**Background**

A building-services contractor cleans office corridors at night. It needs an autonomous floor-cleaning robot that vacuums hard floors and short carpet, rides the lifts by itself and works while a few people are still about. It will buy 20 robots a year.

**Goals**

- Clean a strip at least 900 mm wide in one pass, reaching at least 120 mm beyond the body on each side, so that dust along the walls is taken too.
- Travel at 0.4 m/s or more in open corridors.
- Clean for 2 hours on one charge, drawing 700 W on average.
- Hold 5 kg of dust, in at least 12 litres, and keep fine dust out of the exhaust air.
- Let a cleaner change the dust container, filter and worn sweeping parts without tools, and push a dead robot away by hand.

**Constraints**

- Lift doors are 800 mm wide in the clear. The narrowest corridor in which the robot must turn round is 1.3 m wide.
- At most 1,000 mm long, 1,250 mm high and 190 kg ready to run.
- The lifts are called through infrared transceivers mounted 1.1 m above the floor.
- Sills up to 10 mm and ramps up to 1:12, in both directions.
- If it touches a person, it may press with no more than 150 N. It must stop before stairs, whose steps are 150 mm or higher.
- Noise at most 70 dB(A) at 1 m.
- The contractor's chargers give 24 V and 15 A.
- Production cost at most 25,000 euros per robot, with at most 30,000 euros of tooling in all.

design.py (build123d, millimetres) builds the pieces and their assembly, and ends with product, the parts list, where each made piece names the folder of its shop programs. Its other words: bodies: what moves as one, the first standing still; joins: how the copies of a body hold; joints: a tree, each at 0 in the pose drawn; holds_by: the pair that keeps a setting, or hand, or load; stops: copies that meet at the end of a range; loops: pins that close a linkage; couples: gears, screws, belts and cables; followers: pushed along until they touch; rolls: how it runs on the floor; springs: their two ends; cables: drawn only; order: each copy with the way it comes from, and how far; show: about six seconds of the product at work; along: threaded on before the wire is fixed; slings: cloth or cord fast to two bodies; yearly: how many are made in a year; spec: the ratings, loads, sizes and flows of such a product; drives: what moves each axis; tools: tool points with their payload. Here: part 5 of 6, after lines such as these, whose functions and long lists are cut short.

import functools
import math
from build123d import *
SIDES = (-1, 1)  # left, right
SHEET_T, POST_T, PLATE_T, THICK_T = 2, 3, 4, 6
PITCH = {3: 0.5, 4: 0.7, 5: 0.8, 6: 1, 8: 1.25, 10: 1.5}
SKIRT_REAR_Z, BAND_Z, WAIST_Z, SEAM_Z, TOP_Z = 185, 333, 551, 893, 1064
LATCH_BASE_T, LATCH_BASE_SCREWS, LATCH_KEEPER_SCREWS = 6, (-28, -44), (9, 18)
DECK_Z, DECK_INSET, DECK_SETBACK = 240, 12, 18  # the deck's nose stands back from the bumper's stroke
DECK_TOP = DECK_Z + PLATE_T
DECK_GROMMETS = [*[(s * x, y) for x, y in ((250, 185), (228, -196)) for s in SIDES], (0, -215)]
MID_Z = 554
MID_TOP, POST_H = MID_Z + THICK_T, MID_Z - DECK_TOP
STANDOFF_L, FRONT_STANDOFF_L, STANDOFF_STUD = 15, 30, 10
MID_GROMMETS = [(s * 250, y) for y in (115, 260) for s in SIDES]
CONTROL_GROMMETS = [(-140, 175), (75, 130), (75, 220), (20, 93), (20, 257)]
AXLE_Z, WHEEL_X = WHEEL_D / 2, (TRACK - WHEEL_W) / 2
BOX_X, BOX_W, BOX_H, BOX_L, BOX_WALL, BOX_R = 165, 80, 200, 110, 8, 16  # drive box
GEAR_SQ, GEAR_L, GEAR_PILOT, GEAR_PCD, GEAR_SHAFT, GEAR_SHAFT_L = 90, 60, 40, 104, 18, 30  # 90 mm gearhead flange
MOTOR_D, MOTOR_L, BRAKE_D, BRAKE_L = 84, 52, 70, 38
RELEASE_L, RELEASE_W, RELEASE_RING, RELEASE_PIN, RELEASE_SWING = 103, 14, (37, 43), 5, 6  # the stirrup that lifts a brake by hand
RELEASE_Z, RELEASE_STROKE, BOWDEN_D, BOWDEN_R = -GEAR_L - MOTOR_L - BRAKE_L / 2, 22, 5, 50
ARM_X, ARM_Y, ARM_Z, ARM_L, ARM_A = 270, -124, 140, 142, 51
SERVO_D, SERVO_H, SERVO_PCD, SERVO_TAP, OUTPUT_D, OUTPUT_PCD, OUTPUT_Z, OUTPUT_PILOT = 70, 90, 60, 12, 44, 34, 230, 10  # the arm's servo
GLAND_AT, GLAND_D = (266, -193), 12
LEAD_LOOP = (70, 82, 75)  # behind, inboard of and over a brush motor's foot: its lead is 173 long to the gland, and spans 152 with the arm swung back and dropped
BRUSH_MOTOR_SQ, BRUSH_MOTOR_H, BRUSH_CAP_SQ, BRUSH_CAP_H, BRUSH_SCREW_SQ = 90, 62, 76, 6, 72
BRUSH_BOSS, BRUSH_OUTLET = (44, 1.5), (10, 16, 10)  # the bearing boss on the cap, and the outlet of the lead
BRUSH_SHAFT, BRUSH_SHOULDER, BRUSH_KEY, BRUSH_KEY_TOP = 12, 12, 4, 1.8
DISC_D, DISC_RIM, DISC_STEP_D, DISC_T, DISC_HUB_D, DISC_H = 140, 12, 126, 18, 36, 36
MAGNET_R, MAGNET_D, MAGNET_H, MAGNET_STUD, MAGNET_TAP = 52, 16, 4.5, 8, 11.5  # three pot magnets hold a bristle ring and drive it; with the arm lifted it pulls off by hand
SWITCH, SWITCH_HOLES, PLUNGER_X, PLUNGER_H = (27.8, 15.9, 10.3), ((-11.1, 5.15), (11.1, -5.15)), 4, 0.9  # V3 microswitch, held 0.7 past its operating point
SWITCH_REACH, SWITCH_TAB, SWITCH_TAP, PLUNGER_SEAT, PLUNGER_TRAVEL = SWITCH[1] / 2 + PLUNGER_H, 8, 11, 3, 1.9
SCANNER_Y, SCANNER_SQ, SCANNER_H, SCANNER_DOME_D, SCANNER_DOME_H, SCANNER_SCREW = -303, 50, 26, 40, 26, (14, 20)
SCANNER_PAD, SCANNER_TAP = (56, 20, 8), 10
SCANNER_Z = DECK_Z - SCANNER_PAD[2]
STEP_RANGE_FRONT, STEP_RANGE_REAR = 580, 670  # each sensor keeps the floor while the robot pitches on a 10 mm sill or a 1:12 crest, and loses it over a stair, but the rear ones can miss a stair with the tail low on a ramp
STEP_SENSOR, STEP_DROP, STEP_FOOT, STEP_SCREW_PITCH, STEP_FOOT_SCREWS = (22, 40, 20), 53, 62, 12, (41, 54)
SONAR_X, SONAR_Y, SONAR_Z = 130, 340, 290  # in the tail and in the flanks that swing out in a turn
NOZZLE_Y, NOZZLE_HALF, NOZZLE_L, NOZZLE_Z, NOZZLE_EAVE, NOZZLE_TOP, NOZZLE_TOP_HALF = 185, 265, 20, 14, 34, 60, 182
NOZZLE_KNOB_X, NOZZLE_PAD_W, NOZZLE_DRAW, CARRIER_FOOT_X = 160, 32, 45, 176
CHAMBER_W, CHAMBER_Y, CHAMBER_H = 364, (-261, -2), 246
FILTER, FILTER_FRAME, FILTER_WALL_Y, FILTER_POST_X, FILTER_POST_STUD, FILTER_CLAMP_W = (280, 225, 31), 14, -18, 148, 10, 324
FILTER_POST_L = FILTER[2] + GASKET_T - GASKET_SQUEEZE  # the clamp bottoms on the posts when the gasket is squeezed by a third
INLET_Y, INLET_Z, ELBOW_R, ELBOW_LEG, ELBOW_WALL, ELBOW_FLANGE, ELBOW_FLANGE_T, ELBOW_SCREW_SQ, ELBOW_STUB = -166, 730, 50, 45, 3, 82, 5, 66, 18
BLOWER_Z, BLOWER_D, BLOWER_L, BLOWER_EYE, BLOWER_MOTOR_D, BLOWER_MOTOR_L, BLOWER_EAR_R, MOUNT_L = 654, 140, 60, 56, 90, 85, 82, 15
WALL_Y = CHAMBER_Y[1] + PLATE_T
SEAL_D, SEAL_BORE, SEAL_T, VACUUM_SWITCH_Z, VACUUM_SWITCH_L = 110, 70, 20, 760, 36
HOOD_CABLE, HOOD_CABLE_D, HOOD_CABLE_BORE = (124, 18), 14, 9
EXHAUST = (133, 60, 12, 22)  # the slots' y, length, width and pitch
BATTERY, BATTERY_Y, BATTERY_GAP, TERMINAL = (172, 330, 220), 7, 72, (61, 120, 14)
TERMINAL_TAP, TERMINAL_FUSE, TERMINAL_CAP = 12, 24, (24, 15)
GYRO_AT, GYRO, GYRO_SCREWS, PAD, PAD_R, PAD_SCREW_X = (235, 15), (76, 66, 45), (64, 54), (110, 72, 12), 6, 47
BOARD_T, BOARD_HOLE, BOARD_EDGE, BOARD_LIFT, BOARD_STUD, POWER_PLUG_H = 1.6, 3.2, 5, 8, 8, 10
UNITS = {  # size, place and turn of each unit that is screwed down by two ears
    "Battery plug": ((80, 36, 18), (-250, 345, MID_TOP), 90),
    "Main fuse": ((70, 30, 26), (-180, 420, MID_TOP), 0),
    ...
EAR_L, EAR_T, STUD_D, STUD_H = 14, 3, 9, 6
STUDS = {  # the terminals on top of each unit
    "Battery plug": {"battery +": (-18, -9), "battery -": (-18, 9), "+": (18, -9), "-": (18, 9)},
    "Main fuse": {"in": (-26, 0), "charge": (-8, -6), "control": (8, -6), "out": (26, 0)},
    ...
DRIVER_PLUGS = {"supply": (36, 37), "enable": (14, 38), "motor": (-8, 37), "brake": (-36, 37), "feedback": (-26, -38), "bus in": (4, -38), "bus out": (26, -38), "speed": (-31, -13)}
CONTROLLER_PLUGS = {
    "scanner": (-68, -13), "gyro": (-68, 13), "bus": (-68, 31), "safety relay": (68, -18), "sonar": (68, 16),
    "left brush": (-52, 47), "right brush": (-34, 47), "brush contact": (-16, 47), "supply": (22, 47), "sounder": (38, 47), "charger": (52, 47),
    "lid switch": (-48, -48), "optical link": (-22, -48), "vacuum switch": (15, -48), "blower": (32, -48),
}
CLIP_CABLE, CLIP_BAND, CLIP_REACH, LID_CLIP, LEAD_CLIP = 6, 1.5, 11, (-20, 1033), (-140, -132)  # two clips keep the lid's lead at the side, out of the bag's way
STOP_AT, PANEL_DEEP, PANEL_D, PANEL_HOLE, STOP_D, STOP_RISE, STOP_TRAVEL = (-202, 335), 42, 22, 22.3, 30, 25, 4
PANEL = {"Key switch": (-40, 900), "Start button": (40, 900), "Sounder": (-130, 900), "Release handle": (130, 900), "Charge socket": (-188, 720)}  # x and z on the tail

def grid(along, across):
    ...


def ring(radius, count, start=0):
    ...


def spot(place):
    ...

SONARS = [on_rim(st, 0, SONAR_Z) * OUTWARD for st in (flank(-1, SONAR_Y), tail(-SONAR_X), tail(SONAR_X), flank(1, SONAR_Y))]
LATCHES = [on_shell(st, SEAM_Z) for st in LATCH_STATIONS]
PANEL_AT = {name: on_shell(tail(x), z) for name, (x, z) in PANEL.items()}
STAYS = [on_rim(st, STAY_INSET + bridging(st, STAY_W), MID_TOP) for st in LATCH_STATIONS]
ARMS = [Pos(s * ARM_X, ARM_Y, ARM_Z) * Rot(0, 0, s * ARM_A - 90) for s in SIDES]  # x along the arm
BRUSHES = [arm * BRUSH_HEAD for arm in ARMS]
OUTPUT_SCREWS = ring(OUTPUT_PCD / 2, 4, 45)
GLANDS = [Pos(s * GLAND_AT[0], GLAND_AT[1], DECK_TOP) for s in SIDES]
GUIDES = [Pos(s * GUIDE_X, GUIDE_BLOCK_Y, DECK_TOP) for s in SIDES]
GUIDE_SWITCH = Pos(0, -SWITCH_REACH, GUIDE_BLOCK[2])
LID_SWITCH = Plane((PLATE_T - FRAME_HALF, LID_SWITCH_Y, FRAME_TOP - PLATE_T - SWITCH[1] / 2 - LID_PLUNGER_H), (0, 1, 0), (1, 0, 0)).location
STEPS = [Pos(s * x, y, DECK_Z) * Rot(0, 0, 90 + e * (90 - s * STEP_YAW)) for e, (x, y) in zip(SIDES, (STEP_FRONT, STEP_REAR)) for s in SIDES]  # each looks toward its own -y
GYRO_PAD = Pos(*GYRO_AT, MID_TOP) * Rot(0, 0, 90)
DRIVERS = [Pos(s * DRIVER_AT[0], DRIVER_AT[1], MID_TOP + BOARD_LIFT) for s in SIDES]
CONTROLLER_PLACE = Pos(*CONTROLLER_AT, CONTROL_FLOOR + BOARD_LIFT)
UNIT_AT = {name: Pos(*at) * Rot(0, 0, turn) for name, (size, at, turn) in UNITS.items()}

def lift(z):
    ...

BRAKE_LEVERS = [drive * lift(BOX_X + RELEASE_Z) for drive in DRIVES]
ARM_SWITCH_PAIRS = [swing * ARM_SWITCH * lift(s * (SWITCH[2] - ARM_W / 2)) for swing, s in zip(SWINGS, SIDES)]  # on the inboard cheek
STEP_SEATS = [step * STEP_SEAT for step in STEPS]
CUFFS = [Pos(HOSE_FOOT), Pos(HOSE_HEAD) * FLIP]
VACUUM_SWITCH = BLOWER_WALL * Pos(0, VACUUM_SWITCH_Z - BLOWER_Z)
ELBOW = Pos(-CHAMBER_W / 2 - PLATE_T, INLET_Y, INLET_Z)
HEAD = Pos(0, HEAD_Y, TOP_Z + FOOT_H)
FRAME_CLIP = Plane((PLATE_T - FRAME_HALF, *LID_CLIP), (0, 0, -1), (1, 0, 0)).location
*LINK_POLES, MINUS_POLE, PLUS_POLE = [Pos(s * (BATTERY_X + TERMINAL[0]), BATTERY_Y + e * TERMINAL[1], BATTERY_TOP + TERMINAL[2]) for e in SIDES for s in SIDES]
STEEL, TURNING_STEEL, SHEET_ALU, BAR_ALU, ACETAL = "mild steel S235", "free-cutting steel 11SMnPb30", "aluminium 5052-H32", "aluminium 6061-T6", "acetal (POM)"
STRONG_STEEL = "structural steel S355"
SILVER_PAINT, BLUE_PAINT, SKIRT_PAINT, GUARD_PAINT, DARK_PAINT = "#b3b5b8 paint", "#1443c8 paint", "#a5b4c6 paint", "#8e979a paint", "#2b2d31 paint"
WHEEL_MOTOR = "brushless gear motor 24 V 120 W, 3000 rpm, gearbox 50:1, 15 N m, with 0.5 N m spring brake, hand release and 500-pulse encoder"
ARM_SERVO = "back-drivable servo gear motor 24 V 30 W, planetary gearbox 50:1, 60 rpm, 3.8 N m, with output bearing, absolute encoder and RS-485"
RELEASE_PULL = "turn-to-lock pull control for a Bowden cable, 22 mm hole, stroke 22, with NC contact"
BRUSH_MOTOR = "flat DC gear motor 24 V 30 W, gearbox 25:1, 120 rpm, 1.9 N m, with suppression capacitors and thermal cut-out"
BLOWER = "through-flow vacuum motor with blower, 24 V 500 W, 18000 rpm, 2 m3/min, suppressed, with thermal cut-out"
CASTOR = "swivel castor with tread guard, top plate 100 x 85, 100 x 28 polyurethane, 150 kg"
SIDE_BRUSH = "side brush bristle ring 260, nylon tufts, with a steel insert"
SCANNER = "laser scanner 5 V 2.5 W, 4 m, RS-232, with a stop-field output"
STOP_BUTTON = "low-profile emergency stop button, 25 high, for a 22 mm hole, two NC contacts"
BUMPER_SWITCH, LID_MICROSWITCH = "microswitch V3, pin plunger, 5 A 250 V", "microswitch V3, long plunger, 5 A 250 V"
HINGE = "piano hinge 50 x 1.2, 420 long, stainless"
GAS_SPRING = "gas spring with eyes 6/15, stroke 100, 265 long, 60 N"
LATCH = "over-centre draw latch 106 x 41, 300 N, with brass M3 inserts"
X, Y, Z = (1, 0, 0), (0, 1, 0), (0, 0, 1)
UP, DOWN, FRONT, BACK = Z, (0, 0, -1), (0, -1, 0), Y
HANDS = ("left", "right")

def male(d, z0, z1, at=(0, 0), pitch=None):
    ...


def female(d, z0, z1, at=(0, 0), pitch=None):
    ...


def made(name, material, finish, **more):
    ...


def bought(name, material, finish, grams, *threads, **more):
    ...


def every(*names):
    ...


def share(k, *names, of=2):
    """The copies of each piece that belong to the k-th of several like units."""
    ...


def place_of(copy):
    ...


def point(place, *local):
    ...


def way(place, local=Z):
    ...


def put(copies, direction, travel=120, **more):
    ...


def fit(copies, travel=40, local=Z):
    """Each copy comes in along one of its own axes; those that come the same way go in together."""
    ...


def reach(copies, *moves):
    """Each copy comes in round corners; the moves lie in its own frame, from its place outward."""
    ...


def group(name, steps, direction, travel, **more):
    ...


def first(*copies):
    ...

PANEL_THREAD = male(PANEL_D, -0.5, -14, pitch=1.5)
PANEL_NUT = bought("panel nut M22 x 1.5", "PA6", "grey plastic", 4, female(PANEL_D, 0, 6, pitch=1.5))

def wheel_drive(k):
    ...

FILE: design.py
def side_brush(k):
    mine, up = functools.partial(share, k), way(BRUSHES[k])
    down, ahead, aside = [-v for v in up], way(ARMS[k], X), way(ARMS[k], (0, -SIDES[k], 0))
    pins, seats, switches = mine("Arm pin"), mine("Arm spring seat"), mine("Arm switch", "Arm switch plunger")
    crank = [*first(*mine("Arm crank")), *put(mine("Crank cheek"), DOWN), *put(switches[::2], ahead), *put(switches[1::2], ahead), *fit(mine("Arm switch screw")), *reach(mine("Arm switch nut"), (0, 0, 8), (0, SIDES[k] * 60, 0))]
    link = [*first(*mine("Arm link")), *fit(mine("Link bush")), *put(seats[:1], UP), *put(mine("Arm spring"), UP), *put(seats[1:], UP)]
    brush = [*first(*mine("Brush disc")), *fit(mine("Brush magnet"))]
    head = [
        *first(*mine("Brush arm")), *put(mine("Arm ear"), UP),
        *put(mine("Brush gearmotor", "Brush gearmotor shaft"), up), *fit(mine("Brush motor screw, thread lock")), *put(mine("Guard back"), up), *put(mine("Guard nose"), up), *fit(mine("Guard screw")),
        *group(f"{HANDS[k]} brush", brush, down, 120), *put(mine("Brush skid"), down), *put(mine("Brush washer"), down), *fit(mine("Brush screw, thread lock"), 80), *put(mine("Bristle ring", "Ring insert"), down),
    ]
    return [
        *put(mine("Arm servo", "Arm servo output"), UP), *fit(mine("Servo screw")), *put(mine("Arm buffer"), DOWN, 30), *fit(mine("Cable gland")), *fit(mine("Gland nut")),
        *group(f"{HANDS[k]} crank", crank, DOWN, 120), *fit(mine("Crank screw"), 130), *group(f"{HANDS[k]} arm link", link, DOWN, 120), *put(pins[:2], aside, 70),
        *group(f"{HANDS[k]} brush head", head, DOWN, 260), *put(pins[2:], aside, 70), *fit(mine("Arm clip"), 20, (-1, 0, 0)),
    ]


def step_sensor(k):
    mine, ahead = functools.partial(share, k, of=len(STEPS)), way(STEP_SEATS[k], FRONT)
    steps = [*first(*mine("Sensor bracket")), *put(mine("Step sensor"), ahead), *fit(mine("Step sensor screw"), 60)]
    return [*group(f"step sensor {k + 1}", steps, DOWN, 120), *fit(mine("Sensor bracket screw"), 90)]


def by_hatch(copy):
    x, y, z = point(place_of(copy), 0, 0, 30)
    return {"put": [copy], "path": [way(place_of(copy), (0, 0, 30)), [-x, -200 - y, 0], [0, 220, 0], [0, 0, 300]]}


def castor(k):
    return [*put(share(k, "Castor plate", "Castor fork", "Castor wheel"), DOWN), *fit(share(k, "Castor screw"), 140), *fit(share(k, "Castor nut"), 20)]


ROUND_POST = (0, 0, 30), (0, -20, 0), (60, 0, 0), (0, 120, 0)
OUT_OF_BOX = [[0, -110, 0], [0, 0, 520]]

# Medium thread lock goes on the filter posts and the brush magnets, and on every machine screw of the wheel drives, the brush units, the nozzle, the bumper, the posts and the pillars that has no lock nut, but not on the lips' thumb screws.
ORDER = [
    *first("Deck-1"), *put(every("Cross tube"), DOWN), *put(every("Front spine", "Rear spine"), DOWN), *put(every("Castor bracket", "Rocker cheek", "Link hanger", "Buffer post"), DOWN),
    *put(every("Battery tray"), UP), *put(every("Post", "Joint post"), UP, 340), *put(every("Skirt stay"), DOWN), *put(every("Front skirt"), FRONT),
    *put(every("Deck grommet"), UP, 20),
    *castor(0),
    *group("rear castor", [*first("Rocker plate-1"), *put(every("Rocker"), UP), *castor(1), *put(["Spring seat-1"], UP), *put(every("Castor spring"), UP), *put(["Spring seat-2"], UP)], DOWN, 260),
    *[step for pin, s in zip(every("Rocker pin"), 2 * SIDES) for step in put([pin], (s, 0, 0), 40)], *fit(every("Rocker clip"), 25, (-1, 0, 0)),
    *put(every("Left nozzle carrier", "Right nozzle carrier"), DOWN), *fit(every("Nozzle link")), *fit(every("Link screw")), *fit(every("Link stop")), *fit(every("Link nut"), 15),
    *wheel_drive(0), *wheel_drive(1),
    # The nozzle goes in along the floor, as it does in service.
    {"group": "nozzle", "steps": [
        *first("Nozzle face-1"), *put(every("Nozzle end"), BACK), *put(every("Nozzle roof"), BACK), *fit(["Nozzle face-2"]),
        *put(every("Nozzle throat"), UP), *put(every("Nozzle spigot"), UP), *put(every("Nozzle pad"), UP),
        *fit(every("Front lip", "Nozzle lip")), *fit(every("Lip strip")), *fit(every("Lip screw")), *fit(every("Nozzle roller")), *fit(every("Roller screw")),
    ]},
    {"put": ["@nozzle"], "path": [[0, NOZZLE_DRAW, 0], [3 * NOZZLE_HALF, 0, 0]]}, *fit(every("Nozzle knob")), *put(["Hose cuff-1"], UP, 220),
    *put(every("Scanner pad"), FRONT), *put(every("Laser scanner", "Laser scanner window"), FRONT), *reach(every("Scanner screw"), (0, 0, 30), (0, 60, 0)),
    *[step for k in range(len(STEPS)) for step in step_sensor(k)],
    *side_brush(0), *side_brush(1),
    *put(every("Guide block"), UP), *fit(every("Guide screw"), 60), *fit(every("Guide nut"), 15), *fit(every("Front standoff", "Cover standoff"), 20), *fit(every("Cover standoff nut"), 40),
    *group("bumper", [*first("Bumper carrier-1"), *put(every("Guide rod"), BACK), *put(every("Bumper"), FRONT), *put(every("Bumper spring"), BACK)], FRONT, 300),
    *put(every("Bumper flag"), UP), *fit(every("Flag screw"), 20), *[step for k in (0, 1) for step in put(every("Bumper switch", "Bumper switch plunger")[k::2], UP)], *fit(every("Bumper switch screw")),
    *put(every("Tray liner"), UP), *put(every("Tray pad"), UP), *put(every("Tie rod"), UP, 340), *put(every("Battery"), BACK, 700), *put(every("Battery stop"), UP), *fit(every("Battery stop screw")),
    *put(every("Battery clamp"), UP), *fit(every("Tie rod nut")), *fit(every("Terminal fuse", "Terminal bolt")),
    *group("upper deck", [
        *first("Middle deck-1"), *put(every("Middle deck grommet"), UP, 20), *put(every("Pillar"), UP), *fit(every("Pillar screw")), *fit(every("Hose hanger")), *fit(every("Hanger screw"), 80),
        *fit(every("Board standoff")[:8]), *put(every("Wheel driver board"), UP), *fit(every("Board screw")[:8]),
        *put(every(*list(UNITS)[:-1]), UP), *fit(every("Unit screw")),
        *put(every("Gyro pad"), UP), *fit(every("Gyro pad screw")), *put(every("Gyro"), UP), *fit(every("Gyro screw"), 60),
    ], UP, 100),
    *fit(every("Middle deck screw")), *reach(every("Middle deck nut"), *ROUND_POST), *reach(every("Front post screw"), *ROUND_POST),
    *group("suction unit", [
        *first("Filter box-1"), *put(every("Filter wall"), UP, 300), *put(every("Inlet wall"), (-1, 0, 0)), *put(every("Side wall"), X), *put(every("Blower wall"), BACK), *put(every("Box rim"), UP),
        *[{"put": [copy], "path": [[0, 0, -20], *OUT_OF_BOX]} for copy in every("Knob bush")], *[{"put": [copy], "path": OUT_OF_BOX} for copy in every("Filter gasket", "Filter post")],
        *put(every("Inlet elbow"), (-1, 0, 0)), *fit(every("Elbow screw, thread lock"), 100), *group("hose end", [*first("Hose cuff-2"), *put(every("Hose clip"), UP, 30)], DOWN, 60),
        *fit(every("Blower mount")), *put(every("Blower seal"), BACK), *put(every("Blower", "Blower impeller"), BACK), *fit(every("Blower nut"), 160),
    ], UP, 520),
    *fit(every("Filter box screw"), 300),
    *group("silencer", [*first("Silencer hood-1"), *put(every("Hood grommet"), X, 20), *[step for pad in every("Silencer lining") for step in put([pad], FRONT, 200)]], UP, 520),
    *fit(every("Hood screw"), 220), *fit(every("Vacuum switch")), {"put": every("Vacuum switch nut"), "path": OUT_OF_BOX},
    {"put": ["Suction hose-1"], "in_place": "threaded"},
    *group("control box", [
        *first("Control box-1"), *put(every("Box grommet"), UP, 20), *fit(every("Board standoff")[8:]), *fit(every("Board standoff nut"), 15), *put(every("Controller board"), UP), *fit(every("Board screw")[8:]),
        *put(every("Safety relay"), UP), *fit(every("Relay screw"), 100), *fit(every("Relay nut"), 20),
    ], UP, 200),
    *fit(every("Control box screw"), 20),
    *group("top frame", [
        *first("Top frame-1"), *put(every("Hinge beam"), DOWN), *fit(every("Lid switch", "Lid switch plunger")), *fit(every("Lid switch screw")),
        *fit(every("Lid switch washer"), 15), *fit(every("Lid switch nut"), 15), *fit(every("Cable clip"), 20), *fit(every("Clip screw"), 20),
    ], UP, 260),
    *fit(every("Top frame screw")),
    *put(every("Shell bracket"), UP), *fit(every("Stay screw")[len(STAYS) - 1:], 60),
    *group("rear skirt", [*first("Rear skirt-1"), *fit(every("Sonar"), 60), *fit(every("Sonar nut"), 50)], BACK, 600),
    *put(every("Front band"), FRONT, 300), *put(every("Rear band"), BACK, 600), *fit(every("Cover screw"), 20),
    *group("rear shell", [
        *first("Rear shell-1"), *put(every("Left edge trim", "Right edge trim"), FRONT), *put(every("Emergency stop button", "Emergency stop button head"), UP),
        *fit(every(*PANEL, "Release knob"), 60), *fit(every("Panel nut"), 50), *fit(every("Nut strip"), 20, DOWN),
    ], BACK, 620),
    *fit(every("Shell screw")),
    # Filter, bag and cover go in by the lid's opening, as they do in service.
    {"put": every("Fine filter"), "path": [[0, -5, 0], [0, 0, 8], *OUT_OF_BOX]}, {"put": every("Filter clamp"), "path": [[0, -5, 0], [0, 0, 8], *OUT_OF_BOX]},
    *[{"put": [copy], "path": OUT_OF_BOX} for copy in every("Filter knob")],
    {"put": ["Dust bag-1"], "path": [[16, 0, 0], [0, 0, 245], [0, -30, 0], [0, 0, 300]]},
    {"group": "box cover", "steps": [*first("Box cover-1"), *put(every("Cover gasket"), DOWN)]}, {"put": ["@box cover"], "path": [[0, 0, 80], [0, -100, 0], [0, 0, 250]]},
    *[{"put": [copy], "path": [[0, 0, 30], *OUT_OF_BOX]} for copy in every("Cover knob")],
    *group("lid", [
        *first("Lid plate-1"), *put(every("Gas spring rod", "Gas spring tube"), X), *fit(["Gas spring screw-2"]), *fit(["Gas spring nut-2"], 15), *put(every("Lid"), UP, 250),
        *put(every("Hinge fixed leaf", "Hinge lid leaf"), UP), *fit(share(0, "Hinge screw")),
        *put(every("Head foot"), UP), *put(every("Optical link"), UP), *put(every("Head housing"), UP), *put(every("Head window"), FRONT), *fit(every("Head screw"), 200), *put(every("Lid bush", "Lead clip"), DOWN, 20),
        *fit(every("Keeper plate"), 40, DOWN), *fit(every("Latch keeper")), *fit(every("Keeper screw")),
    ], UP, 260),
    # The gas spring's foot is screwed on with the lid hinged and open, so that the spring is at its full length
    *fit(share(1, "Hinge screw")), *fit(["Gas spring screw-1"], 150), {"put": ["Gas spring nut-1"], "path": [[-40, 0, 0], [0, -300, 0]]},
    *fit(every("Latch stay"), 100, FRONT), *[step for copy, s in zip(every("Nose stay screw", "Stay screw"), (1, *SIDES[::-1])) for step in reach([copy], (0, 0, 30), (30 * s, 0, 0), (0, -100, 0))],
    *group("front shell", [*first("Front shell-1"), *put(every("Lid seal"), UP)], FRONT, 300),
    *[step for k, latch in enumerate(LATCHES) for step in put(share(k, "Latch base", "Latch lever", "Latch bail", of=3), way(latch))], *map(by_hatch, every("Latch screw")),
    *put(every("Hatch"), UP), *fit(every("Hatch screw")),
    *fit(every("Service cover")), *fit(every("Service cover screw")),
]

BEND, LANE_R = 3.6, 10.5  # a cable's bend radius in diameters; the ring on which cables share a grommet
RED, BLACK, GREY, YELLOW = "red plastic", "black rubber", "grey plastic", "yellow plastic"


def stud(name, which):
    return point(UNIT_AT[name], *STUDS[name][which], UNITS[name][0][2] + STUD_H)


def driver(k, which):
    return point(DRIVERS[k], *DRIVER_PLUGS[which], BOARD_T + POWER_PLUG_H * (which in ("supply", "motor")))


def controller(which, pin=0):
    return point(CONTROLLER_PLACE * Pos(pin, 0), *CONTROLLER_PLUGS[which], BOARD_T + POWER_PLUG_H * (which == "supply"))


def relay(which, over=0):
    """The last run to a terminal of the safety relay; the further its row, the higher it passes."""
    end = stud("Safety relay", which)
    return end[2] + 36 + 0.8 * (end[0] - UNITS["Safety relay"][1][0]) + over, end


def lug(pole, way_out):
    return point(pole, 0, way_out * TERMINAL_CAP[0] / 2, 4)


def behind(name, x=0, y=0):
    return point(PANEL_AT[name], x, y, -PANEL_DEEP)


def in_clip(along):
    return point(FRAME_CLIP, CLIP_REACH, along, CLIP_CABLE / 2 + CLIP_BAND)


def on_servo(k, x, y):
    return SIDES[k] * (ARM_X + x), ARM_Y + y, DECK_TOP + SERVO_H


def sonar_link(k):
    """From one sonar's back to the next one's."""
    (start, out), (end, back) = [[point(SONARS[n], x, 0, -PANEL_DEEP - clear) for clear in (0, 40)] for n, x in ((k + 1, 5), (k, -5))]
    return cable(4, GREY, start, (None, out), (None, back), (None, end))


def lane(hole, k):
    """One of eight places in a grommet, counted from the outboard side toward the rear."""
    x, y = ring(LANE_R, 8)[k]
    return hole[0] + math.copysign(1, hole[0]) * x, hole[1] + y


def laid(d, colour, corners, radius, lead=(), tail=()):
    """A cable from corner to corner, with bends of that radius. lead and tail list the points before and after, which move with another body."""
    corners = [Vector(at) for at in corners]
    corners = corners[:1] + [b for a, b in zip(corners, corners[1:]) if (b - a).length > 0.01]
    ways = [(b - a).normalized() for a, b in zip(corners, corners[1:])]
    through = [(corners[0], ways[0])]
    for at, before, after in zip(corners[1:], ways, ways[1:]):
        reach = radius * math.tan(math.radians(before.get_angle(after)) / 2)
        through += [(at - before * reach, before), (at + after * reach, after)] if reach > 1 else []
    through.append((corners[-1], ways[-1]))
    return {"d": d, "finish": colour, "through": [*lead, *[["chassis", point(Pos(at)), way(Location(), along)] for at, along in through], *tail]}


def cable(d, colour, start, *runs, lead=()):
    """Each run (height, place) rises or drops to that height and goes level to that place; the last place is a terminal. A height of None stays level."""
    corners = [Vector(*start)]
    for height, place in runs:
        z = corners[-1].Z if height is None else height
        corners += [Vector(corners[-1].X, corners[-1].Y, z), Vector(*place[:2], z)]
    return laid(d, colour, [*corners, runs[-1][1]], BEND * d, lead)

def side_cables(k):
    """What runs alike on the left and on the right."""
    s, hand, arm, crank = SIDES[k], HANDS[k], f"{HANDS[k]} brush arm", f"{HANDS[k]} arm crank"
    rear, front, signals, power = DECK_GROMMETS[k], DECK_GROMMETS[2 + k], MID_GROMMETS[k], MID_GROMMETS[2 + k]
    phases, brake, encoder = [(s * (BOX_X - GEAR_L - MOTOR_L / 2 + x), 0, AXLE_Z + MOTOR_D / 2 + 8) for x in (-8, 4, 14)]
    step, rear_step, rear_step_out = [point(STEP_SEATS[n], side * (STEP_SENSOR[0] / 2 + clear), -10, 0) for n, side, clear in ((k, s, 0), (2 + k, -s, 0), (2 + k, -s, 20))]
    tabs, arm_tabs = [point(pair, -1.5, -SWITCH[1] / 2 - SWITCH_TAB, 0) for pair in (GUIDES[k] * GUIDE_SWITCH * lift(SWITCH[2]), ARM_SWITCH_PAIRS[k])]
    brush_lead = [  # it leaves the outlet on the inboard side, so that its slack lies ahead of the crank and under the bumper
        [arm, point(BRUSHES[k], -BRUSH_CAP_SQ / 2, -s * BRUSH_OUTLET[1] / 2, BRUSH_MOTOR_H + BRUSH_OUTLET[2] / 2), way(BRUSHES[k], (0, -0.85 * s, 0.5))],
        [arm, point(BRUSHES[k], -LEAD_LOOP[0], -s * LEAD_LOOP[1], LEAD_LOOP[2]), way(BRUSHES[k], (-0.95, -0.2 * s, 0.2))],
    ]
    arm_lead = [[crank, arm_tabs, way(ARMS[k], (0.6, -0.3 * s, -0.75))]]
    return [
        cable(8, BLACK, phases, (190, (phases[0], lane(rear, 2)[1])), (None, lane(rear, 2)), (400, lane(power, 2)), (650, (s * 200, 292)), (None, driver(k, "motor"))),
        cable(4, BLACK, brake, (190, (brake[0], rear[1])), (None, lane(rear, 4)), (360, lane(power, 3)), (610, (s * 205, 280)), (None, (driver(k, "brake")[0] + s * 20, 280)), (None, driver(k, "brake"))),
        cable(6, GREY, encoder, (190, (encoder[0], lane(rear, 6)[1])), (None, lane(rear, 6)), (400, lane(signals, 2)), (630, driver(k, "feedback"))),
        cable(6, BLACK, point(GLANDS[k], 0, 0, -25), (345, (s * 282, 230)), (None, lane(power, 0)), (850, lane(CONTROL_GROMMETS[2 * k], 1 - k)), (975 + 10 * k, controller(f"{hand} brush")), lead=brush_lead),
        cable(4, YELLOW, step, (None, lane(front, 6)), (350, (s * 222, 60)), (None, lane(signals, 4)), (850, lane(FRONT_STOPS, (2, 0)[k])), relay(f"{hand} step")),
        cable(4, YELLOW, rear_step, (None, rear_step_out), (None, lane(rear, 0)), (440, lane(signals, 1)), (812, lane(FRONT_STOPS, (3, 1)[k])), relay(f"{hand} rear step", 6)),
        cable(5, YELLOW, (*lane(front, 0), DECK_Z - 15), (335, (s * 226, -150)), (None, (s * 230, 50)), (None, lane(signals, 5)), (830, lane(FRONT_STOPS, (5, 7)[k])), relay(f"{hand} arm", (12, -6)[k]), lead=arm_lead),
        cable(5, YELLOW, tabs, (None, (tabs[0], tabs[1] - 22)), (365, (s * 240, -180)), (None, lane(signals, 6)), (865 - 75 * k, (s * 215, 50)), (None, (FRONT_HOLE[0], 50)), (None, lane(FRONT_HOLE, (6, 7)[k])), relay(f"{hand} bumper")),
        cable(7, BLACK, stud("Fuse block", f"{hand} drive"), (625, driver(k, "supply"))),
        cable(4, YELLOW, driver(k, "enable"), (600, (driver(k, "enable")[0], 255)), (720 + 15 * k, lane((REAR_STOPS, REAR_HOLE)[k], (7, 1)[k])), relay(f"{hand} enable")),
        cable(5, YELLOW, driver(k, "speed"), (755, lane(REAR_STOPS, (6, 0)[k])), relay(f"{hand} speed")),
    ]


LEFT_HOLE, FRONT_HOLE, REAR_HOLE, FRONT_STOPS, REAR_STOPS = CONTROL_GROMMETS
RIGHT_SIGNALS, RIGHT_POWER = MID_GROMMETS[1], MID_GROMMETS[3]
HOOD_WAY = (WALL_Y + HOOD_CABLE[0], MID_TOP + HOOD_CABLE[1])
LINK_ENDS = [lug(pole, -1) for pole in LINK_POLES]
LID_LEAD = [
    ["lid", point(HEAD), list(DOWN)], ["lid", point(HEAD, 0, 0, -25), list(DOWN)], ["lid", point(HEAD, -40, 12, -45), [-0.95, 0.3, 0.1]],
    *[["lid", point(place_of("Lead clip-1"), x, 0, CLIP_CABLE / 2 + CLIP_BAND), [-1, 0, 0]] for x in (10, -6)], ["chassis", [-176, -100, 975], list(Y)],
]
# The Bowden cable's wire ends in the left brake lever and its sheath bears on the right one, so that both are pulled alike.
BRAKE_EYES = [[f"{hand} brake lever", point(lever, 0, RELEASE_L, 0), list(X)] for hand, lever in zip(HANDS, BRAKE_LEVERS)]
RELEASE_WIRE = [["release knob", point(PANEL_AT["Release handle"], 0, 0, -RELEASE_STROKE - 2), way(PANEL_AT["Release handle"])]]
BOWDEN_WAY = [  # its steel sheath takes only wide bends
    *[(x, y, AXLE_Z + RELEASE_L) for x, y in ((70, 0), (155, 0), (155, 70))],
    *[(*lane(DECK_GROMMETS[1], 5), z) for z in (180, 420)], *[(*lane(RIGHT_POWER, 6), z) for z in (525, 710)],
    point(Pos(behind("Release handle")), 0, -70), behind("Release handle"),
]

# Rails
#   24 V, 60 A: two 12 V 100 Ah blocks in series, through an 80 A fuse on the plus pole, the battery plug and the main fuse (16 mm2, red and black).
#   24 V drive rail, 55 A at peak: main fuse, contactor, fuse block; 15 A to each wheel driver, 30 A to the blower driver, 7.5 A to the arm servos, 10 A to the brake chopper.
#     Nothing bridges the contactor. Before it closes, a contact of the safety relay precharges the rail for 1 s from behind the key, through 22 ohm and a 2 A fuse.
#     The chopper lives on the rail and holds it under 30 V, so that the motors of a pushed robot feed its resistor and not the drivers' surge diodes.
#   24 V control rail, 10 A: main fuse, key switch, controller; from there to the safety relay, the contactor's coil, the step sensors, the sonars, the sounder,
#     the optical link and, with the bus, the wheel drivers' logic. It stays live in a stop, and the key leaves nothing live behind the main fuse's holder and the contactor.
#   24 V brush rail, 7 A at peak: from the control rail through a contact of the safety relay, back to the controller's brush outputs.
#   24 V enable loop of each wheel driver, 0.5 A: from its own supply through a contact of the safety relay, back to its brake and the 12 V of its gate drivers.
#   5 V, 2 A: the controller's step-down converter, for its logic, the gyro and the scanner.
#   5 V, 0.1 A: a step-down converter on each wheel driver, from the control rail, for its logic, Hall sensors and encoder. The travel of a stop is counted.
#   Charging, 24 V 15 A: charge socket to its 20 A fuse in the main fuse's holder, and to the negative bus; its inhibit pin goes to the controller and bars travel.
# Loads
#   Wheel motors, 6 A and 12 A at peak: each wheel driver's three-phase bridge, 8 mm cable.
#   Wheel brakes, 0.3 A: each wheel driver's brake output, 4 mm cable. They hang on the enable loop, so a stop sets them whatever the rolling motors feed back.
#   Wheel encoders and Hall sensors: each wheel driver's feedback input, 6 mm screened cable. An RS-485 bus joins controller, drivers and arm servos, 5 mm cable.
#   Arm servos, 1.6 A and 2.5 A at peak, with drivers of their own: fuse block, 5 mm cable; one 6 mm cable takes supply and bus on to the left one.
#   Brush motors, 1.7 A and 3.4 A at peak: the controller's two low-side outputs, 6 mm cable with a loop at the arm. The controller reads each one's shunt, holds it to 3.4 A,
#     and stops and calls for help after 2 s over 1.7 A; a plug-in fuse and the motor's own cut-out stand behind that.
#   Blower, 21 A: blower driver, 8 mm cable; the controller sets its speed, 4 mm cable.
#   Gyro and scanner (RS-232), optical link (RS-485, with a loop at the lid's hinge) and the chain of four sonars (RS-485): controller, 4 to 6 mm cables.
#   Lid switch and vacuum switch: controller inputs, 4 mm cables.
#   Sounder, 20 mA: a controller output, 4 mm cable. It warns of travel, turning and reversing, and calls for a full bag or a flat battery.
# Stop circuit: the safety relay, yellow cables. Every stop opens both enable loops and the brush rail; it tells the controller why over the bus.
#   Stop button (two channels), brake release contact and the controller's watchdog, which needs a pulse train: these also open the contactor, whose mirror contact
#     the relay watches through the coil's cable, and the start button ends such a stop.
#   Bumper switches and arm switches (two channels each), and the scanner's stop field, whose output passes through the controller board: the robot restarts when they are clear.
#   Step sensors: each is on only while it sees the floor within its set range, and the relay tests it ten times a second by switching its beam off.
#   Speed: each wheel's encoder and Hall lines, tapped ahead of the driver's processor. The relay allows 0.5 m/s only ahead, and with the stop field live;
#     where the field is muted (doors, walls, lift cars) it allows 0.15 m/s, from which the robot stops in 15 mm.
#   Reversing and turning on the spot: 0.15 m/s at most, and only while the sonars' stop loop and the rear step sensors are closed.
#   The controller's back-off output is a request: with a bumper, arm or front step stop held, the relay allows 100 mm of such reversing, and no travel ahead.
CABLES = [
    cable(9, BLACK, LINK_ENDS[0], *[(None, (x, y - 45)) for x, y, z in LINK_ENDS], (None, LINK_ENDS[1])),
    cable(9, RED, point(PLUS_POLE, 0, TERMINAL_FUSE / 2, TERMINAL_FUSE / 2), (None, (spot(PLUS_POLE)[0], 250)), (None, lane(MID_GROMMETS[2], 4)), (690, stud("Battery plug", "battery +"))),
    cable(9, BLACK, lug(MINUS_POLE, 1), (None, (spot(MINUS_POLE)[0], 165)), (None, lane(MID_GROMMETS[2], 6)), (690, stud("Battery plug", "battery -"))),
    cable(9, RED, stud("Battery plug", "+"), (630, stud("Main fuse", "in"))),
    cable(9, BLACK, stud("Battery plug", "-"), (690, (-40, 363)), (None, stud("Fuse block", "-"))),
    cable(9, RED, stud("Main fuse", "out"), (665, stud("Contactor", "in"))),
    cable(9, RED, stud("Contactor", "out"), (665, stud("Fuse block", "+"))),
    cable(4, RED, stud("Precharge resistor", "out"), (640, (60, 450)), (None, stud("Fuse block", "precharge"))),
    cable(4, RED, stud("Precharge resistor", "in"), (700, (-10, 320)), (None, lane(REAR_STOPS, 2)), relay("precharge")),
    cable(6, BLACK, stud("Fuse block", "chopper"), (770, (-215, 300)), (None, stud("Brake chopper", "rail"))),
    cable(8, BLACK, stud("Fuse block", "blower"), (690, (228, 320)), (None, stud("Blower driver", "supply"))),
    cable(8, BLACK, stud("Blower driver", "motor"), (660, (160, HOOD_WAY[0])), (HOOD_WAY[1], (0, HOOD_WAY[0], BLOWER_Z - BLOWER_MOTOR_D / 2))),
    cable(4, BLACK, stud("Fuse block", "controller -"), (820, lane(REAR_HOLE, 2)), (966, controller("supply", 2.5))),
    cable(4, RED, stud("Main fuse", "control"), (860, (behind("Key switch", 5)[0], 405)), (behind("Key switch")[2], behind("Key switch", 5))),
    cable(4, RED, behind("Key switch", -5), (None, (behind("Key switch", -5)[0], 330)), (960, controller("supply", -2.5))),
    cable(5, RED, behind("Charge socket", 0, -5), (None, stud("Main fuse", "charge"))),
    cable(5, BLACK, behind("Charge socket", -5, 3), (None, (behind("Charge socket", -5)[0], 400)), (None, stud("Fuse block", "charge -"))),
    cable(4, GREY, behind("Charge socket", 5, 3), (None, (behind("Charge socket", 5)[0], 340)), (800, lane(REAR_HOLE, 4)), (950, controller("charger"))),
    *side_cables(0),
    *side_cables(1),
    cable(5, GREY, driver(0, "bus in"), (800, lane(LEFT_HOLE, 2)), (962, controller("bus"))),
    cable(5, GREY, driver(0, "bus out"), (660, (0, 235)), (None, driver(1, "bus in"))),
    cable(4, GREY, stud("Blower driver", "signal"), (835, lane(FRONT_HOLE, 2)), (962, controller("blower"))),
    cable(5, GREY, point(GYRO_PAD, 0, 0, PAD[2] + GYRO[2]), (780, lane(LEFT_HOLE, 0)), (950, controller("gyro"))),
    cable(5, GREY, (0, SCANNER_Y + SCANNER_SQ / 2, SCANNER_Z - SCANNER_H / 2), (None, DECK_GROMMETS[4]), (385, (-225, -185)), (None, lane(MID_GROMMETS[0], 0)), (875, lane(LEFT_HOLE, 7)), (962, controller("scanner"))),
    cable(4, GREY, point(LID_SWITCH, -1.5, -SWITCH[1] / 2 - SWITCH_TAB, SWITCH[2] / 2), (995, (-190, -40)), (None, controller("lid switch"))),
    cable(CLIP_CABLE, GREY, in_clip(-15), (None, in_clip(45)), (None, controller("optical link")), lead=LID_LEAD),
    cable(4, GREY, point(VACUUM_SWITCH, 0, 0, VACUUM_SWITCH_L), (None, (0, 70)), (None, lane(FRONT_HOLE, 4)), (975, controller("vacuum switch"))),
    cable(5, BLACK, controller("brush contact"), (960, (60, 188)), relay("brushes")),
    cable(5, YELLOW, controller("safety relay"), relay("controller")),
    cable(5, YELLOW, (*STOP_AT, TOP_Z - PANEL_DEEP), (985, (155, 305)), relay("stop")),
    cable(4, YELLOW, behind("Start button"), (None, (behind("Start button")[0], 350)), relay("start")),
    cable(4, YELLOW, stud("Contactor", "coil"), (780, lane(REAR_HOLE, 6)), relay("coil")),
    cable(4, YELLOW, behind("Release handle", 7), (None, (behind("Release handle", 7)[0], 400)), (1015, (170, 300)), (None, (170, 240)), (None, stud("Safety relay", "release"))),
    cable(4, GREY, behind("Sounder"), (None, (behind("Sounder")[0], 330)), (952, controller("sounder"))),
    cable(5, BLACK, stud("Fuse block", "arms"), (735, (300, 280)), (None, (300, 125)), (None, lane(RIGHT_SIGNALS, 7)), (410, on_servo(1, -6, 14))),
    cable(5, GREY, driver(1, "bus out"), (700, lane(RIGHT_SIGNALS, 0)), (385, on_servo(1, 14, 10))),
    cable(6, BLACK, on_servo(1, -10, -14), (420, (230, -185)), (None, (-230, -185)), (None, on_servo(0, -10, -14))),
    cable(4, GREY, point(SONARS[3], -5, 0, -PANEL_DEEP), (None, (240, SONAR_Y - 5)), (470, lane(RIGHT_POWER, 1)), (705, lane(REAR_HOLE, 5)), (950, controller("sonar"))),
    cable(4, YELLOW, point(SONARS[0], 5, 0, -PANEL_DEEP), (None, (-240, SONAR_Y - 5)), (470, lane(MID_GROMMETS[2], 1)), (790, (-190, 305)), (None, lane(REAR_STOPS, 5)), relay("sonars", 6)),
    *[sonar_link(k) for k in range(len(SONARS) - 1)],
    laid(BOWDEN_D, BLACK, BOWDEN_WAY, BOWDEN_R, BRAKE_EYES, RELEASE_WIRE),
]

# The air runs from the nozzle into the bag, through bag and filter, and from behind the filter through the blower and the silencer.
FLOWS = [
    {"of": "air", "in": [0, NOZZLE_Y, NOZZLE_EAVE], "out": point(CUFFS[0], 0, 0, 10), "bore": NOZZLE_L - 2},
    {"of": "air", "in": point(CUFFS[0], 0, 0, 20), "out": point(ELBOW, ELBOW_STUB - 4, 0, 0), "bore": 40},
    {"of": "air", "in": [0, CHAMBER_Y[1] - 5, BLOWER_Z], "out": [0, EXHAUST[0], MID_Z + THICK_T / 2], "bore": 8},
]

product = {
    "name": "Autonomous floor cleaning robot",
    "yearly": 20,
    "pieces": {
        "Deck": made("Deck", STEEL, DARK_PAINT),
        "Cross tube": made("Cross tube", STEEL, DARK_PAINT),
        "Front spine": made("Front spine", STEEL, DARK_PAINT),
        "Rear spine": made("Rear spine", STEEL, DARK_PAINT),
        "Castor bracket": made("Castor bracket", STEEL, DARK_PAINT),
        "Rocker cheek": made("Rocker cheek", STEEL, DARK_PAINT),
        "Link hanger": made("Link hanger", STEEL, DARK_PAINT),
        "Buffer post": made("Buffer post", STEEL, DARK_PAINT),
        "Battery tray": made("Battery tray", STEEL, DARK_PAINT),
        "Post": made("Post", STEEL, DARK_PAINT),
        "Joint post": made("Joint post", STEEL, DARK_PAINT),
        "Front skirt": made("Front skirt", STRONG_STEEL, SKIRT_PAINT),
        "Skirt stay": made("Skirt stay", STEEL, DARK_PAINT),
        "Deck grommet": bought("rubber grommet 40 x 32, for 4 mm sheet", "rubber", "black rubber", 8),
        "Castor plate": bought(CASTOR, "steel", "dark grey paint", 300),
        "Castor fork": bought(CASTOR, "steel", "zinc steel", 330),
        "Castor wheel": bought(CASTOR, "polyurethane", "#6d6f6c plastic", 190),
        "Castor screw": {"bought": "ISO4762 M8x25"},
        "Castor nut": {"bought": "ISO7040 M8"},
        "Rocker": made("Rocker", STEEL, DARK_PAINT),
        "Rocker plate": made("Rocker plate", STEEL, DARK_PAINT),
        "Rocker pin": made("Rocker pin", "stainless steel 303", "stainless steel"),
        "Rocker clip": {"bought": "DIN6799 9"},
        "Spring seat": made("Spring seat", ACETAL, "black plastic"),
        "Castor spring": made("Castor spring", "spring steel", "zinc steel"),
        "Drive box": made("Drive box", STEEL, DARK_PAINT),
        "Drive box screw": {"bought": "ISO7380 M8x12"},
        "Wheel gearmotor": bought(WHEEL_MOTOR, "aluminium", "black paint", 4090),
        "Wheel gearmotor shaft": bought(WHEEL_MOTOR, "steel", "steel", 110),
        "Brake lever": bought(WHEEL_MOTOR, "steel", "zinc steel", 80),
        "Gearmotor screw": {"bought": "ISO4762 M8x70"},
        "Coupling": bought("jaw coupling 45 x 62 with clamp hubs 23 long, bores 18 with keyways, 35 N m", "aluminium", "aluminium", 250),
        "Bearing housing": made("Bearing housing", BAR_ALU, "aluminium"),
        "Housing screw": {"bought": "ISO4762 M6x16"},
        "Axle": made("Axle", "steel C45", "blackened steel"),
        "Axle key": bought("parallel key DIN 6885 A 6 x 6 x 20", "steel", "steel", 5),
        "Bearing inner ring": {"bought": "BEARING 6204"},
        "Bearing outer ring": {"bought": "BEARING 6204"},
        "Bearing spacer": made("Bearing spacer", TURNING_STEEL, "blackened steel"),
        "Bearing circlip": bought("internal circlip DIN 472 47 x 1.75", "spring steel", "blackened steel", 7, flexible=True),
        "Wheel hub": made("Wheel hub", BAR_ALU, "aluminium"),
        "Tyre": made("Tyre", "rubber NR", "#7f7c4c plastic"),
        "Wheel washer": made("Wheel washer", "steel C45", "blackened steel"),
        "Wheel screw, thread lock": {"bought": "ISO4762 M8x25"},
        "Arm servo": bought(ARM_SERVO, "aluminium", "black paint", 560, *[female(4, 0, SERVO_TAP, p) for p in ring(SERVO_PCD / 2, 4, 45)]),
        "Arm servo output": bought(ARM_SERVO, "aluminium", "aluminium", 90, *[female(4, OUTPUT_Z - DECK_TOP, OUTPUT_Z - DECK_TOP + SERVO_TAP, p) for p in OUTPUT_SCREWS]),
        "Servo screw": {"bought": "ISO7380 M4x12"},
        "Arm buffer": bought("urethane buffer sleeve 24 x 16 x 14, 90 Shore A", "rubber", "black rubber", 4),
        "Arm crank": made("Arm crank", STEEL, "zinc steel"),
        "Crank cheek": made("Crank cheek", STEEL, "zinc steel"),
        "Crank screw": {"bought": "ISO7380 M4x16"},
        "Arm switch": bought(BUMPER_SWITCH, "PA6", "black plastic", 6),
        "Arm switch plunger": bought(BUMPER_SWITCH, "PA6", "red plastic", 1),
        "Arm switch screw": {"bought": "ISO4762 M3x30"},
        "Arm switch nut": {"bought": "ISO10511 M3"},
        "Arm link": made("Arm link", BAR_ALU, "aluminium"),
        "Link bush": bought("flanged plain bush 12 x 14 x 12, flange 20, plastic", "acetal", "dark grey plastic", 1),
        "Arm spring seat": made("Arm spring seat", ACETAL, "black plastic"),
        "Arm spring": made("Arm spring", "spring steel", "zinc steel"),
        "Arm pin": made("Arm pin", "stainless steel 303", "stainless steel"),
        "Arm clip": {"bought": "DIN6799 9"},
        "Brush arm": made("Brush arm", STEEL, "zinc steel"),
        "Arm ear": made("Arm ear", STEEL, "zinc steel"),
        "Cable gland": bought("cable gland M12 x 1.5, long thread, for 3 to 6.5 mm", "PA6", "black plastic", 4, male(GLAND_D, 0, -10, pitch=1.5)),
        "Gland nut": bought("gland nut M12 x 1.5", "PA6", "black plastic", 1, female(GLAND_D, 0, 5, pitch=1.5)),
        "Brush gearmotor": bought(BRUSH_MOTOR, "aluminium", "#1d2028 paint", 1500, *[female(6, 0, 12, p) for p in grid(BRUSH_SCREW_SQ, BRUSH_SCREW_SQ)]),
        "Brush gearmotor shaft": bought(BRUSH_MOTOR, "steel", "steel", 100, female(6, -BRUSH_SHOULDER - DISC_H, 16 - BRUSH_SHOULDER - DISC_H)),
        "Brush motor screw, thread lock": {"bought": "ISO4762 M6x16"},
        "Guard nose": made("Guard nose", "PA12", GUARD_PAINT),
        "Guard back": made("Guard back", "PA12", GUARD_PAINT),
        "Guard screw": {"bought": "TAPPING 4.2x16"},
        "Brush disc": made("Brush disc", ACETAL, "#93a3b8 plastic"),
        "Bristle ring": bought(SIDE_BRUSH, "nylon bristles", "#0e0f12 plastic", 160),
        "Ring insert": bought(SIDE_BRUSH, "steel", "zinc steel", 70),
        "Brush magnet": bought("ferrite pot magnet 16 x 4.5 with an M5 stud, 18 N", "steel", "zinc steel", 6, male(5, 0, -MAGNET_STUD)),
        "Brush skid": made("Brush skid", ACETAL, "black plastic"),
        "Brush washer": bought("large washer M6 x 25 x 1.5", "steel", "zinc steel", 5),
        "Brush screw, thread lock": {"bought": "ISO4762 M6x25"},
        "Nozzle roof": made("Nozzle roof", STEEL, DARK_PAINT),
        "Nozzle face": made("Nozzle face", STEEL, DARK_PAINT),
        "Nozzle end": made("Nozzle end", STEEL, DARK_PAINT),
        "Nozzle throat": made("Nozzle throat", STEEL, DARK_PAINT),
        "Nozzle spigot": made("Nozzle spigot", STEEL, DARK_PAINT),
        "Nozzle pad": made("Nozzle pad", STEEL, DARK_PAINT),
        "Left nozzle carrier": made("Left nozzle carrier", STEEL, "zinc steel"),
        "Right nozzle carrier": made("Right nozzle carrier", STEEL, "zinc steel"),
        "Nozzle knob": bought("star knob 32, M6 x 12", "PA6", "black plastic", 15, male(6, 0, -12)),
        "Nozzle lip": made("Nozzle lip", "rubber NBR", "black rubber"),
        "Front lip": made("Front lip", "rubber NBR", "black rubber"),
        "Lip strip": made("Lip strip", STEEL, "zinc steel"),
        "Lip screw": bought("knurled thumb screw M4 x 8, high type, head 16 x 9.5", "steel", "zinc steel", 9, male(4, 0, -8)),
        "Nozzle roller": made("Nozzle roller", ACETAL, "black plastic"),
        "Roller screw": bought("shoulder screw ISO 7379 8 x 16, M6", "steel", "blackened steel", 15, male(6, 0, -11)),
        "Nozzle link": made("Nozzle link", ACETAL, "black plastic"),
        "Link screw": bought("shoulder screw ISO 7379 8 x 10, M6", "steel", "blackened steel", 13, male(6, 0, -11)),
        "Link stop": bought("shoulder screw ISO 7379 8 x 10, M6", "steel", "blackened steel", 13, male(6, 0, -11)),
        "Link nut": {"bought": "ISO7040 M6"},
        "Suction hose": bought("stretch suction hose, polyurethane on a wire helix, bore 50", "rubber", "grey rubber", 380),
        "Hose cuff": bought("soft hose cuff for a 50 spigot", "rubber", "black rubber", 45),
        "Hose clip": bought("worm drive hose clip 50 to 70", "stainless steel", "stainless steel", 25),
        "Hose hanger": bought("rubber-lined P-clip 57 x 15, M5", "steel", "zinc steel", 30),
        "Hanger screw": {"bought": "ISO7380 M5x8"},
        "Bumper": made("Bumper", "foam", "#8b8f93 plastic"),
        "Bumper carrier": made("Bumper carrier", STEEL, SKIRT_PAINT),
        "Guide rod": made("Guide rod", STEEL, SKIRT_PAINT),
        "Bumper spring": made("Bumper spring", "spring steel", "zinc steel"),
        "Bumper flag": made("Bumper flag", STEEL, "zinc steel"),
        "Flag screw": {"bought": "ISO4762 M6x16"},
        "Guide block": made("Guide block", ACETAL, "black plastic"),
        "Guide screw": {"bought": "ISO4762 M5x60"},
        "Guide nut": {"bought": "ISO7040 M5"},
        "Bumper switch": bought(BUMPER_SWITCH, "PA6", "black plastic", 6),
        "Bumper switch plunger": bought(BUMPER_SWITCH, "PA6", "red plastic", 1),
        "Bumper switch screw": {"bought": "ISO4762 M3x30"},
        "Laser scanner": bought(SCANNER, "ABS", "#e8ebee plastic", 120, *[female(3, 0, -SCANNER_TAP, (s * SCANNER_SCREW[0], SCANNER_SCREW[1])) for s in SIDES]),
        "Laser scanner window": bought(SCANNER, "PC", "#101014 plastic", 40),
        "Scanner pad": made("Scanner pad", SHEET_ALU, "aluminium"),
        "Scanner screw": {"bought": "ISO4762 M3x20"},
        "Sensor bracket": made("Sensor bracket", STRONG_STEEL, "zinc steel"),
        "Sensor bracket screw": {"bought": "ISO4762 M4x8"},
        "Step sensor": bought(f"infrared proximity switch with background suppression, set to {STEP_RANGE_FRONT} mm in front and {STEP_RANGE_REAR} mm at the tail, light-on PNP output and test input, 2 ms, 24 V 30 mA", "ABS", "#d5d8dc plastic", 20, *[{"male": False, "d": 3, "pitch": PITCH[3], "from": [0, 0, e * STEP_SCREW_PITCH / 2], "to": [0, -8, e * STEP_SCREW_PITCH / 2]} for e in SIDES]),
        "Step sensor screw": {"bought": "ISO7045 M3x10"},
        "Sonar": bought("ultrasonic distance sensor M22, wide beam, 30 to 1500 mm, 24 V 1 W, RS-485 and a stop output", "PBT", "black plastic", 35, PANEL_THREAD),
        "Sonar nut": PANEL_NUT,
        "Battery": bought("sealed lead-acid battery 12 V 100 Ah", "ABS", "dark grey plastic", 31000, *[female(8, BATTERY[2] + TERMINAL[2], BATTERY[2] + TERMINAL[2] - TERMINAL_TAP, (TERMINAL[0], e * TERMINAL[1])) for e in SIDES]),
        "Tray liner": made("Tray liner", ACETAL, "black plastic"),
        "Tray pad": bought("self-adhesive polyethylene foam strip 16 x 4, 300 long", "foam", "dark grey foam", 2),
        "Battery stop": made("Battery stop", STEEL, "zinc steel"),
        "Battery stop screw": {"bought": "ISO4762 M6x10"},
        "Terminal fuse": bought("battery terminal fuse 80 A 58 V, with its M8 screw and cap", "PA6", "red plastic", 45, male(8, 0, 2 - TERMINAL_TAP)),
        "Terminal bolt": bought("battery terminal bolt M8 with washers, lug and insulating cap", "PA6", "black plastic", 25, male(8, 0, 2 - TERMINAL_TAP)),
        "Tie rod": {"bought": "ROD M6x260"},
        "Battery clamp": made("Battery clamp", STEEL, DARK_PAINT),
        "Tie rod nut": {"bought": "ISO7040 M6"},
        "Middle deck": made("Middle deck", SHEET_ALU, "aluminium"),
        "Middle deck grommet": bought("rubber grommet 40 x 32, for 6 mm sheet", "rubber", "black rubber", 9),
        "Middle deck screw": {"bought": "ISO4762 M5x16"},
        "Middle deck nut": {"bought": "ISO7040 M5"},
        "Front post screw": {"bought": "ISO4762 M5x8"},
        "Pillar": made("Pillar", BAR_ALU, "aluminium"),
        "Pillar screw": {"bought": "ISO4762 M8x20"},
        "Top frame": made("Top frame", SHEET_ALU, "aluminium"),
        "Hinge beam": made("Hinge beam", BAR_ALU, "aluminium"),
        "Top frame screw": {"bought": "ISO4762 M5x16"},
        "Control box": made("Control box", SHEET_ALU, "aluminium"),
        "Control box screw": {"bought": "ISO4762 M5x12"},
        "Box grommet": bought("rubber grommet 40 x 32, for 2 mm sheet", "rubber", "black rubber", 7),
        "Wheel driver board": made("Wheel driver board", "FR4", "green plastic"),
        "Controller board": made("Controller board", "FR4", "green plastic"),
        "Board standoff": bought("hexagon standoff M3 x 8, male and female, stud 8", "brass", "nickel", 2, male(3, 0, -BOARD_STUD), female(3, BOARD_LIFT, BOARD_LIFT - 6)),
        "Board standoff nut": {"bought": "ISO10511 M3"},
        "Board screw": {"bought": "ISO7045 M3x6"},
        "Battery plug": bought("two-pole battery disconnect plug and socket, keyed, 120 A", "PC", "red plastic", 110),
        "Main fuse": bought("fuse holder with a 60 A main fuse, a 20 A charging fuse and a 10 A control fuse, 32 V", "PA6", "black plastic", 90),
        "Contactor": bought("DC contactor 80 A with mirror contact, coil 24 V 7 W with suppressor", "PA6", "black plastic", 380),
        "Fuse block": bought("six-way blade fuse block with negative bus, 100 A 32 V", "PBT", "black plastic", 190),
        "Blower driver": bought("blower speed controller 24 V 30 A with 5 s soft start", "aluminium", "aluminium", 200),
        "Precharge resistor": bought("aluminium-housed resistor 22 ohm 25 W", "aluminium", "aluminium", 16),
        "Brake chopper": bought("self-powered brake chopper for a 24 V rail, 30 V, with its 3.3 ohm 200 W resistor", "aluminium", "aluminium", 450),
        "Safety relay": bought("modular two-channel safety controller 24 V 6 W, with tested inputs, speed and direction monitor for two wheels, muting, RS-485 and six 8 A relay outputs", "PA6", "yellow plastic", 650),
        "Unit screw": {"bought": "ISO4762 M4x10"},
        "Relay screw": {"bought": "ISO4762 M4x12"},
        "Relay nut": {"bought": "ISO10511 M4"},
        "Gyro pad": made("Gyro pad", BAR_ALU, "aluminium"),
        "Gyro pad screw": {"bought": "ISO4762 M5x20"},
        "Gyro": bought("fibre-optic yaw gyro 5 V 2 W, RS-232", "aluminium", "black paint", 250),
        "Gyro screw": {"bought": "ISO4762 M4x12"},
        "Lid switch": bought(LID_MICROSWITCH, "PA6", "black plastic", 6),
        "Lid switch plunger": bought(LID_MICROSWITCH, "PA6", "red plastic", 1),
        "Lid switch screw": {"bought": "ISO4762 M3x20"},
        "Lid switch washer": {"bought": "ISO7089 M3"},
        "Lid switch nut": {"bought": "ISO10511 M3"},
        "Cable clip": bought("P-clip for a 6 mm cable, M4", "PA6", "white plastic", 1),
        "Clip screw": {"bought": "ISO7380 M4x6"},
        "Filter box": made("Filter box", SHEET_ALU, "aluminium"),
        "Inlet wall": made("Inlet wall", SHEET_ALU, "aluminium"),
        "Side wall": made("Side wall", SHEET_ALU, "aluminium"),
        "Filter wall": made("Filter wall", SHEET_ALU, "aluminium"),
        "Filter gasket": made("Filter gasket", "foam", "dark grey foam"),
        "Blower wall": made("Blower wall", SHEET_ALU, "aluminium"),
        "Box rim": made("Box rim", SHEET_ALU, "aluminium"),
        "Filter box screw": {"bought": "ISO4762 M5x8"},
        "Cover gasket": made("Cover gasket", "foam", "dark grey foam"),
        "Box cover": made("Box cover", SHEET_ALU, "aluminium"),
        "Knob bush": made("Knob bush", "stainless steel 303", "stainless steel"),
        "Cover knob": bought("star knob 32, M6 x 16", "PA6", "black plastic", 16, male(6, 0, -16)),
        "Inlet elbow": made("Inlet elbow", "PA12", "grey plastic"),
        "Elbow screw, thread lock": {"bought": "ISO4762 M4x10"},
        "Dust bag": bought("nonwoven dust bag 14 L with collar, filter medium", "fabric", "white fabric", 110),
        "Fine filter": bought("pleated HEPA filter cell 280 x 225 x 31", "paper", "white", 450),
        "Filter post": bought("hexagon standoff M6 x 35, male and female", "steel", "zinc steel", 23, male(6, 0, -FILTER_POST_STUD), female(6, FILTER_POST_L, FILTER_POST_L - 12)),
        "Filter clamp": made("Filter clamp", SHEET_ALU, "aluminium"),
        "Filter knob": bought("star knob 32, M6 x 12", "PA6", "black plastic", 15, male(6, 0, -12)),
        "Blower seal": made("Blower seal", "foam", "dark grey foam"),
        "Blower mount": bought("rubber buffer type A 15 x 15, M4 studs", "rubber", "black rubber", 7, male(4, 0, -10), male(4, MOUNT_L, MOUNT_L + 10)),
        "Blower": bought(BLOWER, "steel", "zinc steel", 2100),
        "Blower impeller": bought(BLOWER, "aluminium", "aluminium", 100),
        "Blower nut": {"bought": "ISO10511 M4"},
        "Vacuum switch": bought("vacuum switch for a full bag, 5 to 20 kPa, 24 V, M8 port", "brass", "brass", 45, male(8, 0, -8)),
        "Vacuum switch nut": {"bought": "ISO4035 M8"},
        "Silencer hood": made("Silencer hood", SHEET_ALU, "aluminium"),
        "Silencer lining": made("Silencer lining", "foam", "dark grey foam"),
        "Hood grommet": bought("rubber grommet 14 x 9, for 2 mm sheet", "rubber", "black rubber", 1),
        "Hood screw": {"bought": "ISO4762 M4x8"},
        "Cover standoff": bought("hexagon standoff M4 x 15, male and female, stud 10", "steel", "zinc steel", 5, male(4, 0, -STANDOFF_STUD), female(4, STANDOFF_L, STANDOFF_L - 8)),
        "Front standoff": bought("hexagon standoff M4 x 30, male and female, stud 10", "steel", "zinc steel", 10, male(4, 0, -STANDOFF_STUD), female(4, FRONT_STANDOFF_L, FRONT_STANDOFF_L - 8)),
        "Cover standoff nut": {"bought": "ISO10511 M4"},
        "Cover screw": {"bought": "ISO7380 M4x8"},
        "Front band": made("Front band", SHEET_ALU, SILVER_PAINT),
        "Rear band": made("Rear band", SHEET_ALU, BLUE_PAINT),
        "Rear skirt": made("Rear skirt", SHEET_ALU, SKIRT_PAINT),
        "Front shell": made("Front shell", "ABS", SILVER_PAINT),
        "Lid seal": bought("self-adhesive soft EPDM strip 3 x 3.5", "rubber", "black rubber", 5),
        "Latch stay": made("Latch stay", SHEET_ALU, "aluminium"),
        "Nose stay screw": {"bought": "ISO4762 M5x10"},
        "Stay screw": {"bought": "ISO4762 M5x12"},
        "Shell bracket": made("Shell bracket", SHEET_ALU, "aluminium"),
        "Rear shell": made("Rear shell", "ABS", BLUE_PAINT),
        "Shell screw": {"bought": "ISO7380 M5x10"},
        "Left edge trim": bought("soft edge trim for 3 mm sheet", "rubber", "#e6e6e2 plastic", 35),
        "Right edge trim": bought("soft edge trim for 3 mm sheet", "rubber", "#e6e6e2 plastic", 35),
        "Hatch": made("Hatch", SHEET_ALU, SILVER_PAINT),
        "Hatch screw": {"bought": "ISO7380 M4x10"},
        "Nut strip": made("Nut strip", SHEET_ALU, "aluminium"),
        "Service cover": made("Service cover", SHEET_ALU, BLUE_PAINT),
        "Service cover screw": {"bought": "ISO7380 M4x10"},
        "Emergency stop button": bought(STOP_BUTTON, "PA6", "yellow plastic", 35, PANEL_THREAD),
        "Emergency stop button head": bought(STOP_BUTTON, "PA6", "red plastic", 10),
        "Key switch": bought("key switch 22 mm, 24 V 10 A", "zinc", "chrome", 60, PANEL_THREAD),
        "Start button": bought("push button 22 mm, 1 NO, 24 V 3 A", "PA6", "green plastic", 30, PANEL_THREAD),
        "Sounder": bought("flashing buzzer 22 mm, amber, 24 V 20 mA, 80 dB", "PC", "#e8960f plastic", 25, PANEL_THREAD),
        "Release handle": bought(RELEASE_PULL, "zinc", "nickel", 70, PANEL_THREAD),
        "Release knob": bought(RELEASE_PULL, "PA6", "black plastic", 15),
        "Charge socket": bought("three-pole keyed charging socket 22 mm with inhibit pin, 24 V 15 A", "zinc", "nickel", 45, PANEL_THREAD),
        "Panel nut": PANEL_NUT,
        "Lid": made("Lid", "ABS", BLUE_PAINT),
        "Lid plate": made("Lid plate", SHEET_ALU, "aluminium"),
        "Lid bush": bought("push-in cable bush for a 10 mm hole, bore 7", "rubber", "black rubber", 1),
        "Lead clip": bought("self-adhesive clip for a 6 mm cable", "PA6", "white plastic", 1),
        "Hinge fixed leaf": bought(HINGE, "stainless steel", "stainless steel", 135),
        "Hinge lid leaf": bought(HINGE, "stainless steel", "stainless steel", 110),
        "Hinge screw": {"bought": "ISO7380 M4x10"},
        "Gas spring rod": bought(GAS_SPRING, "steel", "chrome", 40),
        "Gas spring tube": bought(GAS_SPRING, "steel", "black paint", 60),
        "Gas spring screw": bought("shoulder screw ISO 7379 8 x 16, M6", "steel", "blackened steel", 15, male(6, 0, -11)),
        "Gas spring nut": {"bought": "ISO7040 M6"},
        "Head foot": made("Head foot", BAR_ALU, "#34363a paint"),
        "Head housing": made("Head housing", "PA12", "#eeeeea paint"),
        "Head window": made("Head window", "acrylic", "#15151a plastic"),
        "Optical link": bought("infrared data transceiver for the lift link, 24 V 2 W", "ABS", "black plastic", 90),
        "Head screw": {"bought": "TAPPING 4.2x25"},
        "Latch base": bought(LATCH, "PA6", "#e4e4df plastic", 8, *[female(3, 0, LATCH_BASE_T, (0, y)) for y in LATCH_BASE_SCREWS]),
        "Latch lever": bought(LATCH, "PA6", "#e4e4df plastic", 14),
        "Latch bail": bought(LATCH, "PA6", "#e4e4df plastic", 12),
        "Latch screw": {"bought": "ISO7045 M3x12"},
        "Latch keeper": bought("keeper for a draw latch", "PA6", "#e4e4df plastic", 3),
        "Keeper plate": made("Keeper plate", STEEL, "zinc steel"),
        "Keeper screw": {"bought": "ISO7045 M3x10"},
    },
